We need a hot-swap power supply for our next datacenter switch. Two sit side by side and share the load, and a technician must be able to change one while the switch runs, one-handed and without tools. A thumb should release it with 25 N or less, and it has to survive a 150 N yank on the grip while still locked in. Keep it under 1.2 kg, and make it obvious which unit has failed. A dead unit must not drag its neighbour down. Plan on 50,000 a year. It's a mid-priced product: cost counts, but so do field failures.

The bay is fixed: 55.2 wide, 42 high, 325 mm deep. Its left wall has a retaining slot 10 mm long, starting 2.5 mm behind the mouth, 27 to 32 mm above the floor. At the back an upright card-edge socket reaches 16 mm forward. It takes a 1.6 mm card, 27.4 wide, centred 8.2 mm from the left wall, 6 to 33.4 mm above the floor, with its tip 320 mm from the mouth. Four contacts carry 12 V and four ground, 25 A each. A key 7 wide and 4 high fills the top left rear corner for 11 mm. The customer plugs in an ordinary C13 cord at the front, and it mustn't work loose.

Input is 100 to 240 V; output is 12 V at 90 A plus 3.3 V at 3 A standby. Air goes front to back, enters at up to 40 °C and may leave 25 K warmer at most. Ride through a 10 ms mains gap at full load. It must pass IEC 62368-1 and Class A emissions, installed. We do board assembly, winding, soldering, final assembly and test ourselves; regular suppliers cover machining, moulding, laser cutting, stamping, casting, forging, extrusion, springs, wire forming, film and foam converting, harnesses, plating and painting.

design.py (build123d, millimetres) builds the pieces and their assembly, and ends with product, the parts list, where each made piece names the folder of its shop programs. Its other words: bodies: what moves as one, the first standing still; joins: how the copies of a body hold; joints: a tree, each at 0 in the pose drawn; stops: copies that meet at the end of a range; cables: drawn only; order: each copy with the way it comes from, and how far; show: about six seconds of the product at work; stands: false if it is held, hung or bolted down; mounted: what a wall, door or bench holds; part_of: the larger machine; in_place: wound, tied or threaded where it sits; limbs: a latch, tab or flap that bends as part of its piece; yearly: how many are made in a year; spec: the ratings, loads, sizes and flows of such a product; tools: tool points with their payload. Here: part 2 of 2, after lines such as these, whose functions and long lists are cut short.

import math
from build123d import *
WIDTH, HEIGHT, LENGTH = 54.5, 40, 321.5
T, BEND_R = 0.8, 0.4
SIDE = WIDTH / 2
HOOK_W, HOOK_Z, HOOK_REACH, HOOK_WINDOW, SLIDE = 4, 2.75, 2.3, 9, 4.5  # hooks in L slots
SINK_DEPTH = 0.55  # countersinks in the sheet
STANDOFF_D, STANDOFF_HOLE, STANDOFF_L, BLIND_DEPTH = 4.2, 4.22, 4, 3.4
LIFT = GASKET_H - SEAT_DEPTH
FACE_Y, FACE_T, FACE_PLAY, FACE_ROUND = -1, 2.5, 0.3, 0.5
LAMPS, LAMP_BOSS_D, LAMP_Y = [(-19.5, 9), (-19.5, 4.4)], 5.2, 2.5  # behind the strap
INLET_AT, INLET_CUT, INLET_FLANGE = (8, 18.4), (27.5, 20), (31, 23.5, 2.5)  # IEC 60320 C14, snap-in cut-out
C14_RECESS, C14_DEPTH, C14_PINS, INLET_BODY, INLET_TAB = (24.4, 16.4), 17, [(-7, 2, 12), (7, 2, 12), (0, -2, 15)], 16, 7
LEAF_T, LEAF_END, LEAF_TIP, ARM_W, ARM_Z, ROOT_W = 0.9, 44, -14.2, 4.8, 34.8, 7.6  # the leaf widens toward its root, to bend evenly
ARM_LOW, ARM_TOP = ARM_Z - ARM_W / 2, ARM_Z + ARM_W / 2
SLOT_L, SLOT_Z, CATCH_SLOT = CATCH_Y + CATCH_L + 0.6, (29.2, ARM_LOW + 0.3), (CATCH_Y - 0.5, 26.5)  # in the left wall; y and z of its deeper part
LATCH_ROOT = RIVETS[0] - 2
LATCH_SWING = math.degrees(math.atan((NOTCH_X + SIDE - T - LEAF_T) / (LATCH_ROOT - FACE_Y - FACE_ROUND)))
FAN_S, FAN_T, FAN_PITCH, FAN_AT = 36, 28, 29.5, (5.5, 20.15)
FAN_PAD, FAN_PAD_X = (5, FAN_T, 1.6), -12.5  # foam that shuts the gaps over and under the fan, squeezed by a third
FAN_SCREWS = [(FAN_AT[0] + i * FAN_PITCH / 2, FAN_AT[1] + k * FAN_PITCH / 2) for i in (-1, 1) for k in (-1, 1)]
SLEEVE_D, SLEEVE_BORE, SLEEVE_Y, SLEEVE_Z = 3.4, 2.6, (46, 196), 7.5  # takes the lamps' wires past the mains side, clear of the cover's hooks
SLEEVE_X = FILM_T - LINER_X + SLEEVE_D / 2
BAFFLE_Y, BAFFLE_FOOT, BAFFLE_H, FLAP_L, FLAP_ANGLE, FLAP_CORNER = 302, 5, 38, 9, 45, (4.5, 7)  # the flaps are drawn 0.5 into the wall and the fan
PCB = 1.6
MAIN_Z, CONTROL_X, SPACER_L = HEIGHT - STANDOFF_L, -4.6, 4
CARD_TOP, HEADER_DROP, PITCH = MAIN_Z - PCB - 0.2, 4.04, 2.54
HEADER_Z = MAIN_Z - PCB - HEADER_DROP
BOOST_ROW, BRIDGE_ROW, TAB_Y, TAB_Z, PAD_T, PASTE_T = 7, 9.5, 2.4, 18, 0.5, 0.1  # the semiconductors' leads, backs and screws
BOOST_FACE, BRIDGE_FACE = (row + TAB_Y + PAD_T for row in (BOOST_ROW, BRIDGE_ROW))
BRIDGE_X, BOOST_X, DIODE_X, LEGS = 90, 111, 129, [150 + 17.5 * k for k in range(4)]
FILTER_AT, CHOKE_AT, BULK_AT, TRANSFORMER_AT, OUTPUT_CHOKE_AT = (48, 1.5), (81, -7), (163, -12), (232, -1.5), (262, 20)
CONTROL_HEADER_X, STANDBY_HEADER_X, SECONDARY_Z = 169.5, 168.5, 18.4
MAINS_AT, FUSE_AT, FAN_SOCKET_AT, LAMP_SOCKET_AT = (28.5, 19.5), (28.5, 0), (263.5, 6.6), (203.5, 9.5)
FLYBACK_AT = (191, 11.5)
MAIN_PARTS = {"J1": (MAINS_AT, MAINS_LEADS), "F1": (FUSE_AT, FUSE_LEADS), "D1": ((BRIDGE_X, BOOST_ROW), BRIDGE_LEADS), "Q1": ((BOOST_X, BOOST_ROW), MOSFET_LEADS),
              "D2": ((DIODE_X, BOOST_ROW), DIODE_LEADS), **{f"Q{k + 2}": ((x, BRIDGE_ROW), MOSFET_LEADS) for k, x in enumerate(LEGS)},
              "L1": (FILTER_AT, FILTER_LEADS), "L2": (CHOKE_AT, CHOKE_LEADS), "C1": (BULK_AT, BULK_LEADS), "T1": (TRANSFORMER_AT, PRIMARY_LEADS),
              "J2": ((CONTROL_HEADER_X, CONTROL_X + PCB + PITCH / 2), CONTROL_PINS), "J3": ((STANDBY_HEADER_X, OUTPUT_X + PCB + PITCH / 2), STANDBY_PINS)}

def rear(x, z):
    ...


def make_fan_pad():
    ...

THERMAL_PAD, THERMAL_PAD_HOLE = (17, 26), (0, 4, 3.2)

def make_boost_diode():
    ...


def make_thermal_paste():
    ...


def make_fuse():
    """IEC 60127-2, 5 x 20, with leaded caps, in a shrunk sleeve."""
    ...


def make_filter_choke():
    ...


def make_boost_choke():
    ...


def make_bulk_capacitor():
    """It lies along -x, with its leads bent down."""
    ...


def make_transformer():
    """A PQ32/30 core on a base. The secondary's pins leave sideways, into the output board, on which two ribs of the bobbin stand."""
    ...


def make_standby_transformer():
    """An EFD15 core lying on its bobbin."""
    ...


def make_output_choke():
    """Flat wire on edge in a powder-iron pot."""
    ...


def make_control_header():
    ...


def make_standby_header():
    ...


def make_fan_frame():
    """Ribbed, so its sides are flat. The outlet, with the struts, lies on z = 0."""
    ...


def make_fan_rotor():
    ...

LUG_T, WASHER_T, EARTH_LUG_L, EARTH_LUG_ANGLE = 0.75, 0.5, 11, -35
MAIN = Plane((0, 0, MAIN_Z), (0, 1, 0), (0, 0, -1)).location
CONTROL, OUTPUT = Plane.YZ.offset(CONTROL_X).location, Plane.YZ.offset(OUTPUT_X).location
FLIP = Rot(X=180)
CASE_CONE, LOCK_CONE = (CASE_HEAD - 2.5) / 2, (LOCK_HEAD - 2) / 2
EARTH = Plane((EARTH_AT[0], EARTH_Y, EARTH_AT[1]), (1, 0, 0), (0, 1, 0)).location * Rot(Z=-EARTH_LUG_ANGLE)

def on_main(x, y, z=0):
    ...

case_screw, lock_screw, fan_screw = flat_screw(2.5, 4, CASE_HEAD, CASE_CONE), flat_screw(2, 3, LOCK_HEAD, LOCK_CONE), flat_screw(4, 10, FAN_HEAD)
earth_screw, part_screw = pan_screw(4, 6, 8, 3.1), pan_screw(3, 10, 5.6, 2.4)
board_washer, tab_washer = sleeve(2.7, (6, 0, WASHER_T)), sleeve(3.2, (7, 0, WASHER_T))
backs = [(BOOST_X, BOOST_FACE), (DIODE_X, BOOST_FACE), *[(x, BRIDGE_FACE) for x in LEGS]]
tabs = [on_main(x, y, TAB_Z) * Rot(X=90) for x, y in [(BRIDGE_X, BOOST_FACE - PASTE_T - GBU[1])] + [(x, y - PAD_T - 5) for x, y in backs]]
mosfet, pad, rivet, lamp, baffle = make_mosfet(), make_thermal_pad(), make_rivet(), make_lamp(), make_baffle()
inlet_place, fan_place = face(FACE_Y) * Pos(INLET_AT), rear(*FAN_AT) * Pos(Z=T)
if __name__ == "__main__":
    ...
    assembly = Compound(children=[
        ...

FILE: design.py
        on_main(BRIDGE_X, BOOST_FACE) * make_thermal_paste(),  # Thermal paste-1
        on_main(DIODE_X, BOOST_ROW) * make_boost_diode(),  # Boost diode-1
        on_main(BOOST_X, BOOST_ROW) * mosfet,  # Boost MOSFET-1
        *[on_main(x, BRIDGE_ROW) * mosfet for x in LEGS],  # Bridge MOSFET
        *[on_main(*p, TAB_Z - THERMAL_PAD_HOLE[1]) * Rot(X=90) * pad for p in backs],  # Thermal pad

        *[p * tab_washer for p in tabs],  # Tab washer
        *[p * Pos(Z=WASHER_T) * part_screw for p in tabs],  # Tab screw
        on_main(*FUSE_AT) * make_fuse(),  # Fuse-1
        on_main(*FILTER_AT) * make_filter_choke(),  # Filter choke-1
        on_main(*CHOKE_AT) * make_boost_choke(),  # Boost choke-1
        on_main(*BULK_AT) * make_bulk_capacitor(),  # Bulk capacitor-1
        on_main(*TRANSFORMER_AT) * make_transformer(),  # Transformer-1
        OUTPUT * Pos(*OUTPUT_CHOKE_AT, PCB) * make_output_choke(),  # Output choke-1
        OUTPUT * Pos(*FLYBACK_AT, PCB) * make_standby_transformer(),  # Standby transformer-1
        CONTROL * Pos(CONTROL_HEADER_X, HEADER_Z, PCB) * make_control_header(),  # Control header-1
        OUTPUT * Pos(STANDBY_HEADER_X, HEADER_Z, PCB) * make_standby_header(),  # Standby header-1
        *[OUTPUT * Pos(BAFFLE_Y, HEIGHT / 2) * side * baffle for side in (FLIP, Pos(Z=PCB))],  # Baffle
        fan_place * make_fan_frame(),  # Fan frame-1
        fan_place * make_fan_rotor(),  # Fan rotor-1
        *[Pos(FAN_AT[0] + FAN_PAD_X, LENGTH - T - FAN_T / 2, FAN_AT[1]) * side * Pos(Z=FAN_S / 2) * make_fan_pad() for side in (Rot(), FLIP)],  # Fan pad
        *[rear(*p) * FLIP * fan_screw for p in FAN_SCREWS],  # Fan screw
    ]).move(Pos(Z=LIFT))


def made(name, material, finish, **more):
    return {name: {"folder": name.lower().replace(" ", "_"), "material": material, "finish": finish, **more}}


def bought(name, what, material, finish, grams, **more):
    return {name: {"bought": what, "material": material, "finish": finish, "grams": grams, **more}}


def thread(d, pitch, start, end, male=True):
    return [{"male": male, "d": d, "pitch": pitch, "from": [0, 0, start], "to": [0, 0, end]}]


def copies(name, first, last):
    return [f"{name}-{k}" for k in range(first, last + 1)]


def put(names, way, travel):
    return {"put": names.split(", ") if isinstance(names, str) else names, "from": way, "travel": travel}


def wire(d, colour, *points):
    """Through places on the case, each with the way that the wire runs there."""
    return {"d": d, "finish": f"{colour} rubber", "through": [["case", list(Vector(at) + (0, 0, LIFT)), list(way)] for at, way in points]}


def hole_at(board, parts, ref, k, z=PCB):
    at, (places, _) = parts[ref]
    return (board * Pos(at) * Pos(*places[k], z)).position


LEFT, RIGHT, FRONT, BACK, BELOW, ABOVE = [-1, 0, 0], [1, 0, 0], [0, -1, 0], [0, 1, 0], [0, 0, -1], [0, 0, 1]
INLET_NAME, FAN_NAME = "IEC 60320 C14 appliance inlet, 250 V 15 A, snap-in, 2.5 mm panel, rounded flange", "fan 36 x 28 12 V 15 W 24 CFM 800 Pa, four wires"
TABS = [(INLET_AT[0] + x, FACE_Y + INLET_BODY + INLET_TAB, INLET_AT[1] + z) for x, z, _ in C14_PINS]
CLINCHED = copies("Standoff", 1, 2) + copies("Blind standoff", 1, 2)
LUG_MOUTH = EARTH * Pos(EARTH_LUG_L, 0, WASHER_T + 1.65)
COVER_PATH = [[0, SLIDE, 0], [0, 0, -45]]

product = {
    "name": "Hot-swap switch power supply, 1100 W",
    "yearly": 50000,
    "pieces": {
        **made("Chassis", "steel DC01", "zinc steel"), **made("Front cover", "steel DC01", "zinc steel"), **made("Rear cover", "steel DC01", "zinc steel"),
        **made("Faceplate", "zinc", "#66635e paint"),
        **made("Handle", "stainless steel 304", "stainless steel"),
        **made("Latch spring", "stainless spring steel 301", "stainless steel", flexible=True),
        **made("Latch cap", "PC-ABS V0", "#62615c plastic"),
        **made("Long gasket", "foam", "#6e6659 fabric"), **made("Short gasket", "foam", "#6e6659 fabric"),  # the profile comes wrapped in plated fabric
        **made("Rating label", "PET", "#d5d5d5 plastic"), **made("Serial label", "PET", "#d5d5d5 plastic"),
        **made("Patch label", "PET", "#b5b5b5 plastic"),
        **made("Liner", "PC V0", "black plastic", flexible=True), **made("Cover liner", "PC V0", "black plastic"), **made("Filter liner", "PC V0", "black plastic"),
        **made("Baffle", "PC V0", "black plastic", flexible=True), **made("Fan pad", "foam", "black foam"),
        **made("Thermal pad", "silicone", "grey rubber"),  # filled with ceramic, on glass cloth

        **made("Boost sink", "aluminium 6063-T6", "aluminium"), **made("Bridge sink", "aluminium 6063-T6", "aluminium"),
        **made("Main board", "FR4", "green"), **made("Control board", "FR4", "green"), **made("Output board", "FR4", "green"),
        **bought("Cord strap", "hook-and-loop cable strap 11.5 x 180", "fabric", "black fabric", 2),
        **bought("Inlet", INLET_NAME, "PA6-GF30 V0", "black plastic", 7), **bought("Inlet pins", INLET_NAME, "brass", "nickel", 4),
        **bought("Fan frame", FAN_NAME, "PBT-GF30 V0", "black plastic", 30), **bought("Fan rotor", FAN_NAME, "PBT-GF30 V0", "dark grey plastic", 22),
        **bought("Fuse", "ceramic fuse 5 x 20 with leads, T 16 A H 250 V, breaks 1500 A, sleeved", "ceramic in an insulating sleeve", "black plastic", 1.5),

        **bought("Thermal paste", "thermal paste, 4 W/mK, printed 0.1 thick", "silicone", "grey rubber", 0.1),
        **bought("Wire sleeve", "acrylic-coated glass sleeving 2.6 x 150, class F, 4 kV", "glass braid, acrylic", "white fabric", 1),
        # The losses are those at full load on 100 V. Each wound part and semiconductor is one lump with its leads
        **bought("Rectifier", "bridge rectifier GBU2508, 25 A 800 V, 19 W loss", "epoxy", "black plastic", 4),
        **bought("Boost MOSFET", "MOSFET TO-247, 650 V 40 mOhm, 11 W loss", "epoxy, copper", "black plastic", 6),
        **bought("Bridge MOSFET", "MOSFET TO-247, 650 V 65 mOhm, 4 W loss", "epoxy, copper", "black plastic", 6),
        **bought("Boost diode", "SiC Schottky diode TO-247, 650 V 10 A, 5 W loss", "epoxy, copper", "black plastic", 6),
        **bought("Filter choke", "common-mode choke 2 x 2 mH 13 A, 3 W loss", "ferrite, enamelled copper", "copper", 24),
        **bought("Boost choke", "toroidal choke 250 uH 13 A, 10 W loss", "powder core, enamelled copper", "copper", 52),
        **bought("Bulk capacitor", "electrolytic capacitor 470 uF 450 V, 25 x 60, 105 C, 2.2 A ripple at 120 Hz", "aluminium in an insulating sleeve", "#16325c plastic", 46),
        **bought("Transformer", "transformer PQ32/30, 20 : 1 + 1 turns, 9 W loss at 1200 VA, reinforced insulation", "ferrite, taped copper", "#d9b92c plastic", 105),
        **bought("Standby transformer", "flyback transformer EFD15, 13 V and 12 V windings, 0.6 W loss at 14 VA, reinforced insulation", "ferrite, taped copper", "#d9b92c plastic", 6),
        **bought("Output choke", "flat-wire choke 1.5 uH 100 A, 4 W loss", "powder core, enamelled copper", "dark grey plastic", 42),
        **bought("Control header", "right-angle pin header 1 x 17, 2.54 pitch", "PBT-GF30 V0, tinned brass", "black plastic", 1.2),
        **bought("Standby header", "right-angle pin header 1 x 7, 2.54 pitch", "PBT-GF30 V0, tinned brass", "black plastic", 0.4),
        "OK lamp": {"bought": "LED 3", "finish": "green plastic"}, "Fault lamp": {"bought": "LED 3", "finish": "orange plastic"},
        **bought("Earth lug", "crimp ring terminal M4, bare, 1.5 mm2", "copper, tinned", "tin", 0.6),
        **bought("Toothed washer", "toothed lock washer DIN 6797 A 4.3", "spring steel", "zinc steel", 0.1),
        **bought("Rivet", "countersunk tubular rivet 2.5 x 3", "steel", "zinc steel", 0.1),
        **bought("Standoff", "self-clinching thin-sheet standoff M2.5 x 4, through thread", "steel", "zinc steel", 0.3, threads=thread(2.5, 0.45, STANDOFF_L, 0, False)),
        **bought("Blind standoff", "self-clinching thin-sheet standoff M2.5 x 4, blind", "steel", "zinc steel", 0.3, threads=thread(2.5, 0.45, STANDOFF_L, STANDOFF_L - BLIND_DEPTH, False)),
        **bought("Spacer", "solder-in spacer M2.5 x 4, through thread", "steel, tinned", "tin", 0.6, threads=thread(2.5, 0.45, -SPACER_L, PCB - 0.1, False)),
        **bought("Case screw", "countersunk screw ISO 14581 M2.5 x 4, hexalobular T8", "steel", "zinc steel", 0.2, threads=thread(2.5, 0.45, -CASE_CONE, -4)),
        **bought("Cover screw", "small-head countersunk earthing screw M2 x 3, toothed under the head, hexalobular T6", "steel", "zinc steel", 0.1, threads=thread(2, 0.4, -LOCK_CONE, -3)),
        **bought("Fan screw", "countersunk self-tapping fan screw 4 x 10", "steel", "zinc steel", 0.8, threads=thread(4, -1.4, -SINK_DEPTH, -10)),
        "Seat screw": {"bought": "ISO7045 M2.5x4"}, "Board screw": {"bought": "ISO7045 M2.5x5"}, "Sink screw": {"bought": "ISO7045 M2.5x6"}, "Handle screw": {"bought": "ISO7045 M2.5x8"},
        "Tab screw": {"bought": "ISO7045 M3x10"}, "Earth screw": {"bought": "ISO7045 M4x6"},
        "Board washer": {"bought": "DIN137 M2.5"}, "Tab washer": {"bought": "DIN137 M3"},  # screws with no spring washer have a locking patch
    },
    "bodies": {"case": ["Chassis-1"], "rotor": ["Fan rotor-1"]},
    "joints": [{"name": "fan", "type": "hinge", "on": "case", "moves": "rotor", "at": [FAN_AT[0], LENGTH - T, FAN_AT[1] + LIFT], "axis": FRONT}],
    "limbs": [{"name": "latch", "of": "Latch spring-1", "box": [[-5, LEAF_TIP - 1, CATCH_SLOT[1]], [5, LATCH_ROOT, ARM_TOP + 1]],
               "at": [T - SIDE + LEAF_T / 2, LATCH_ROOT, ARM_Z + LIFT], "axis": ABOVE, "range": [0, LATCH_SWING], "with": ["Latch cap-1"]}],
    "stops": [{"joint": "latch", "at": LATCH_SWING, "between": ["latch", "Faceplate-1"]}],
    "joins": [
        ["Inlet-1", "Faceplate-1", "snap"], ["Latch cap-1", "Latch spring-1", "overmould"], ["Cord strap-1", "Handle-1", "tie"],
        *[[r, p, "stake"] for r in copies("Rivet", 1, 2) for p in ("Chassis-1", "Latch spring-1")],
        *[[s, "Chassis-1", "press"] for s in CLINCHED],  # clinched: the sheet flows into a groove behind the head
        # Gaskets, labels, films and pads are self-adhesive, the gaskets with a conductive tape
        *[[p, "Chassis-1", "glue"] for p in ("Long gasket-1", "Short gasket-1", "Short gasket-2", "Patch label-1", "Liner-1")],
        *[[p, "Front cover-1", "glue"] for p in ("Long gasket-2", "Rating label-1", "Serial label-1", "Cover liner-1", "Filter liner-1")], ["Rating label-2", "Rear cover-1", "glue"],
        *[[p, "Faceplate-1", "glue"] for p in ("OK lamp-1", "Fault lamp-1")], *[[p, "Output board-1", "glue"] for p in copies("Baffle", 1, 2)],
        *[[p, "Fan frame-1", "glue"] for p in copies("Fan pad", 1, 2)], ["Wire sleeve-1", "Liner-1", "glue"],
        *[[p, "Main board-1", "solder"] for p in copies("Bridge MOSFET", 1, 4) + ["Fuse-1", "Rectifier-1", "Boost MOSFET-1", "Boost diode-1", "Transformer-1", "Control header-1", "Standby header-1"]],
        *[[p, "Main board-1", "solder"] for p in ("Filter choke-1", "Boost choke-1", "Bulk capacitor-1")],  # also bedded in silicone against shock
        *[[p, "Output board-1", "solder"] for p in ("Transformer-1", "Standby transformer-1", "Output choke-1", "Standby header-1", "Spacer-1", "Spacer-2")],
        ["Control header-1", "Control board-1", "solder"],
    ],
    # Wires with cross-linked insulation. Those from the board and the earth lug end in insulated 4.8 receptacles on the inlet's tabs,
    # the fan's and the lamps' in JST plugs, so that nothing is soldered in the case; receptacles and plugs are left out
    "cables": [
        wire(2.6, "brown", (TABS[1], BACK), (hole_at(MAIN, MAIN_PARTS, "J1", 0), ABOVE)),
        wire(2.6, "blue", (TABS[0], BACK), ((8, 29, 23), RIGHT), ((16, 31, 23), RIGHT), (hole_at(MAIN, MAIN_PARTS, "J1", 1), ABOVE)),
        wire(2.6, "green-yellow", (TABS[2], BACK), ((0, 28, 11), LEFT), ((-8.5, 17, 6.5), FRONT), (LUG_MOUTH.position, -LUG_MOUTH.x_axis.direction)),
        *[wire(1.1, colour, ((-4 - 1.2 * k, LENGTH - T - FAN_T, 3), FRONT), ((8, 285 - 1.2 * k, 3), RIGHT), ((21 - 1.2 * k, 270, 3), FRONT),
               ((10, 255 + 1.2 * k, 3), LEFT), ((OUTPUT * Pos(FAN_SOCKET_AT) * Pos(2 * k, 0, PCB + 6)).position, LEFT))
          for k, colour in enumerate(("black", "red", "yellow", "blue"))],  # the loop lets the rear cover lie beside the case
        *[wire(0.8, colour, ((x + PITCH * (k - 0.5), LAMP_Y + 5, z), BACK), *[((SLEEVE_X + k - 0.5, y, SLEEVE_Z + 0.5 - n), BACK) for y in SLEEVE_Y],
               ((OUTPUT * Pos(LAMP_SOCKET_AT) * Pos(2 * n + k - 1.5, -2.5, -1.5)).position, ABOVE))
          for n, (x, z) in enumerate(LAMPS) for k, colour in enumerate(("black", "red"))],
    ],
    "order": [
        {"put": ["Chassis-1"]}, put(CLINCHED, ABOVE, 10), put("Latch spring-1, Latch cap-1", RIGHT, 8), put("Rivet-1, Rivet-2", LEFT, 10), put("Liner-1", BELOW, 45),
        {"group": "electronics", "steps": [
            {"put": ["Main board-1"]},
            {"group": "boost stage", "steps": [{"put": ["Boost sink-1"]}, put(copies("Thermal pad", 1, 2) + ["Thermal paste-1"], LEFT, 10),
                                               put("Rectifier-1, Boost MOSFET-1, Boost diode-1", LEFT, 10), put(copies("Tab washer", 1, 3), LEFT, 10), put(copies("Tab screw", 1, 3), LEFT, 15)]},
            {"group": "full bridge", "steps": [{"put": ["Bridge sink-1"]}, put(copies("Thermal pad", 3, 6), LEFT, 10),
                                               put(copies("Bridge MOSFET", 1, 4), LEFT, 10), put(copies("Tab washer", 4, 7), LEFT, 10), put(copies("Tab screw", 4, 7), LEFT, 15)]},
            put("@boost stage", BELOW, 10), put("@full bridge", BELOW, 10), put(copies("Sink screw", 1, 4), ABOVE, 10),
            put("Fuse-1, Filter choke-1, Boost choke-1, Bulk capacitor-1", BELOW, 40),
            {"group": "control card", "steps": [{"put": ["Control board-1"]}, put("Control header-1", RIGHT, 10)]}, put("@control card", BELOW, 40),
            {"group": "output stage", "steps": [{"put": ["Output board-1"]}, put("Spacer-1, Spacer-2, Baffle-1", LEFT, 10),
                                                put("Standby header-1, Transformer-1, Standby transformer-1, Output choke-1, Baffle-2", RIGHT, 10)]},
            put("@output stage", BELOW, 40)]},
        put("@electronics", BELOW, 45), put(copies("Seat screw", 1, 2), LEFT, 10), put(copies("Board washer", 1, 4), BELOW, 40), put(copies("Board screw", 1, 4), BELOW, 40),
        {"group": "face", "steps": [
            {"put": ["Faceplate-1"]}, put("Handle-1", FRONT, 10), put("Handle screw-1, Handle screw-2, OK lamp-1, Fault lamp-1, Toothed washer-1", BACK, 15),
            put("Earth lug-1", BACK, 10), put("Earth screw-1", BACK, 10), put("Inlet-1, Inlet pins-1", FRONT, 30)]},
        put("@face", FRONT, 40), put(copies("Case screw", 1, 3), ABOVE, 10), put("Case screw-4", RIGHT, 10), put("Case screw-5", LEFT, 10), put("Wire sleeve-1", BELOW, 10),
        {"group": "front", "steps": [{"put": ["Front cover-1"]}, put("Cover liner-1", ABOVE, 10), put("Filter liner-1", ABOVE, 10)]},
        {"put": ["@front"], "path": COVER_PATH}, put(copies("Cover screw", 1, 2), LEFT, 10),
        {"group": "padded fan", "steps": [{"put": ["Fan frame-1", "Fan rotor-1"]}, put("Fan pad-1", ABOVE, 5), put("Fan pad-2", BELOW, 5)]},
        {"group": "fan box", "steps": [{"put": ["Rear cover-1"]}, put("@padded fan", FRONT, 20), put(copies("Fan screw", 1, 4), BACK, 12)]},
        {"put": ["@fan box"], "path": COVER_PATH}, put("Cover screw-3, Short gasket-1", LEFT, 10), put("Cover screw-4, Short gasket-2", RIGHT, 10),
        put("Long gasket-1, Patch label-1", ABOVE, 10), put("Long gasket-2, Rating label-1, Rating label-2, Serial label-1", BELOW, 10),
        {"put": ["Cord strap-1"], "in_place": "wound"},
    ],
    "show": [{"light": True, "seconds": 0.5}, {"move": {"fan": 1440}, "seconds": 2.5, "steady": True},
             {"move": {"latch": LATCH_SWING}, "seconds": 1.5}, {"move": {"latch": 0}, "seconds": 1}],
    "stands": False, "mounted": ["Chassis-1"], "part_of": "network switch",
    "spec": {"mates": [["Inlet-1", "C14"]], "swap": {"pull": FRONT, "grip": "Handle-1", "release": "latch", "tools": False},
             "air": {"in": FRONT, "watts": 115, "rise": 20}, "ip": 20, "grams": 1000,
             "volts": 230, "watts": 1100, "amps": {"Inlet pins-1": 12},  # 100 to 240 V in, 12 A at 100 V; the watts are its output
             "loads": [{"on": "Handle-1", "newtons": 150, "way": FRONT}]},
}
